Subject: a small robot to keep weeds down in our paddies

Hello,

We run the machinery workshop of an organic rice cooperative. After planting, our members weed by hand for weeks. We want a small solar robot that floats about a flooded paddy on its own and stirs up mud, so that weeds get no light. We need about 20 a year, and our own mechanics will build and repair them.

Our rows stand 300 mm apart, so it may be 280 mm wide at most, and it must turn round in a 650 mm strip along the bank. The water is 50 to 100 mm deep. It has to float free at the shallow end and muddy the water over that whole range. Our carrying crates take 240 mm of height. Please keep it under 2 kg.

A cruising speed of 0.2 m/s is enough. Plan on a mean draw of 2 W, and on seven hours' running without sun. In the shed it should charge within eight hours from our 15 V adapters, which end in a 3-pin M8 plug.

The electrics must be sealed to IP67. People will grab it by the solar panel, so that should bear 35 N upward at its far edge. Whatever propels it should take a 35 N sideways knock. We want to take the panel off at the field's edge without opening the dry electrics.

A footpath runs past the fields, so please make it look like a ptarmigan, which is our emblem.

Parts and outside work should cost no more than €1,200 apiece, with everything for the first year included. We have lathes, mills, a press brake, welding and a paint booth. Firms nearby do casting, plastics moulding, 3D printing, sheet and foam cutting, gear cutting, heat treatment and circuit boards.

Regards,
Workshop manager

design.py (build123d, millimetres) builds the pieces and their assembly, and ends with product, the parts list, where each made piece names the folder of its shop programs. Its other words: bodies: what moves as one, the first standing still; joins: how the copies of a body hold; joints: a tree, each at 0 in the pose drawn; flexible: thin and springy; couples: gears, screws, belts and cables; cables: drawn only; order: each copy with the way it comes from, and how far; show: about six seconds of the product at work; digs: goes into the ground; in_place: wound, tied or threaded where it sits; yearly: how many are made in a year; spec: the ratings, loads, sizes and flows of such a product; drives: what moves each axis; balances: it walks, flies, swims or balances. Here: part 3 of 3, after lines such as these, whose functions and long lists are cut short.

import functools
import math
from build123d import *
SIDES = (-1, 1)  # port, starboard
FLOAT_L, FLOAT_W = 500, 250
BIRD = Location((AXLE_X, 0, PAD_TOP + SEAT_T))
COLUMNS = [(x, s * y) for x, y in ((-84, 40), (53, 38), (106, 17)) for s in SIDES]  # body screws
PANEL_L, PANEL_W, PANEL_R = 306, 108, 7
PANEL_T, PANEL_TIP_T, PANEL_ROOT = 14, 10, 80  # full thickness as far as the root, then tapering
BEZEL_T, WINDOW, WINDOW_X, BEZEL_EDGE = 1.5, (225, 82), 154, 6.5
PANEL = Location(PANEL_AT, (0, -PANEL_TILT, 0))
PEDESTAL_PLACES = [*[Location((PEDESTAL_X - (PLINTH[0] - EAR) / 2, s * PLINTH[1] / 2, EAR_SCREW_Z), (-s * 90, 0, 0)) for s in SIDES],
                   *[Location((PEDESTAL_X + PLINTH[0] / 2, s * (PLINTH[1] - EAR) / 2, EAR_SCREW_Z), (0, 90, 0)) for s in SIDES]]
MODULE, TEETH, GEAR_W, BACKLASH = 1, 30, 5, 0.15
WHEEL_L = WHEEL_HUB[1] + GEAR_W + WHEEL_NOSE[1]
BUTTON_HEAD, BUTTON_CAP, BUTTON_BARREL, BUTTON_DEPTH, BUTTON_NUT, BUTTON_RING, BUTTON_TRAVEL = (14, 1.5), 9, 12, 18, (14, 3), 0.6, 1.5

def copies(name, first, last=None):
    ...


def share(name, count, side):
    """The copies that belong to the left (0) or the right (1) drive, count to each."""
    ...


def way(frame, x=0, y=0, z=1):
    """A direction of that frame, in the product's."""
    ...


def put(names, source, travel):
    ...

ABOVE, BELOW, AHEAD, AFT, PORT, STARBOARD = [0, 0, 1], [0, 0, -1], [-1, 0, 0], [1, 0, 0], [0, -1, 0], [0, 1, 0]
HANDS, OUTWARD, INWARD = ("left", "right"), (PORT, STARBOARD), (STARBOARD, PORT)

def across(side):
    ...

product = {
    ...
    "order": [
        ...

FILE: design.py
        # The bird is built and closed on the bench. For service it comes off the float by the four hull bolts.
        {"group": "bird", "steps": [
            {"put": ["Lower body-1"]}, put(copies("Hull insert", 1, 4), BELOW, 12),
            put(copies("Bracket insert", 1, 4) + copies("Board insert", 1, 4) + copies("Bar insert", 1, 2), ABOVE, 70),
            *[step for k, hand in enumerate(HANDS) for step in (
                put([f"@{hand} cartridge"], OUTWARD[k], 45), put(share("Housing screw", 3, k), OUTWARD[k], 20),
                {"put": share("Shaft gear", 1, k), "path": [[0, -SIDES[k] * (WHEEL_L + 2), 0], [0, 0, 70]]}, put(share("Gear screw", 1, k), across(k), 60))],
            *[step for k, hand in enumerate(HANDS) for step in (
                {"put": [f"@{hand} motor"], "path": [[0, -SIDES[k] * (GEAR_W + 1), 0], [0, 0, 70]]}, put(share("Bracket screw", 2, k), ABOVE, 70))],
            put(copies("Gear cover", 1, 2), ABOVE, 70), put(copies("Cover screw", 1, 2), ABOVE, 30),
            put(["@board"], ABOVE, 70), put(copies("Board screw", 1, 4), ABOVE, 70),
            put(["Button ring-1"], AHEAD, 8), put(["Button body-1", "Button cap-1"], AHEAD, 30), {"put": ["Button nut-1"], "path": [[24, 0, 0], [0, 0, 70]]},
            put(["Battery pad-1"], ABOVE, 70), put(["Battery pack-1"], ABOVE, 70), put(["Battery bar-1"], ABOVE, 60), put(copies("Bar screw", 1, 2), ABOVE, 60),
            put(["Button plug-1", "Motor plug-1", "Battery plug-1"], ABOVE, 60), put(["Body seal-1"], ABOVE, 45),
            # Only now is the upper body brought alongside, and its coiled lead plugged in through the seal's ring.
            put(["Plug-1"], ABOVE, 60), put(["@upper body"], ABOVE, 80),
            *[put([f"Body screw-{k}", f"Body screw ring-{k}"], BELOW, 15) for k in range(1, len(COLUMNS) + 1)],
            *[step for k, hand in enumerate(HANDS) for step in (put([f"@{hand} rotor"], OUTWARD[k], 30), put(share("Hub screw", 1, k), OUTWARD[k], 15))],
            put(["Lead plug-1"], ABOVE, 30), put(["@panel"], ABOVE, 60), *[put([f"Pedestal screw-{k}"], way(p), 10) for k, p in enumerate(PEDESTAL_PLACES, 1)]]},
        {"put": ["Slab-1"]}, put(["Bow deck-1"], ABOVE, 20), put(["Body pad-1"], ABOVE, 20), put(copies("Side wall", 1, 2), ABOVE, 20),
        put(copies("Hull sleeve", 1, 4), ABOVE, 30), put(["Seat plate-1"], ABOVE, 45), put(["@bird"], ABOVE, 95),
        put(copies("Hull washer", 1, 4), BELOW, 10), put(copies("Hull bolt", 1, 4), BELOW, 45),
    ],
    "show": [
        {"move": {"button": BUTTON_TRAVEL}, "seconds": 0.3},
        {"move": {"left rotor": 1020, "right rotor": 1020}, "seconds": 2.2, "steady": True},
        {"move": {"left rotor": 600, "right rotor": 600}, "seconds": 1},
        {"move": {"left rotor": 1080, "right rotor": 120}, "seconds": 1.3},
        {"move": {"left rotor": 1860, "right rotor": 900}, "seconds": 1.7, "steady": True},
    ],
    "spec": {
        "size": [518, FLOAT_W, 206],
        "grams": 1560,
        "volts": 7.4, "watts": 2, "run_hours": 7,  # the mean draw, and the hours that the pack gives without sun
        "ip": 67,  # the closed body's aim; the panel's tray drains, and the laminate is potted
        "loads": [
            *[{"joint": f"{hand} rotor", "newton_metres": 0.52} for hand in HANDS],  # a jammed rotor
            {"on": "Panel tray-1", "newtons": 35, "way": ABOVE, "at": list((BIRD * PANEL * Location((PANEL_L - BEZEL_EDGE, 0, -PANEL_TIP_T))).position)},  # twice the robot's weight
            {"on": "Paddle-2", "newtons": 35, "way": STARBOARD},  # a knock on a rotor
        ],
    },
}
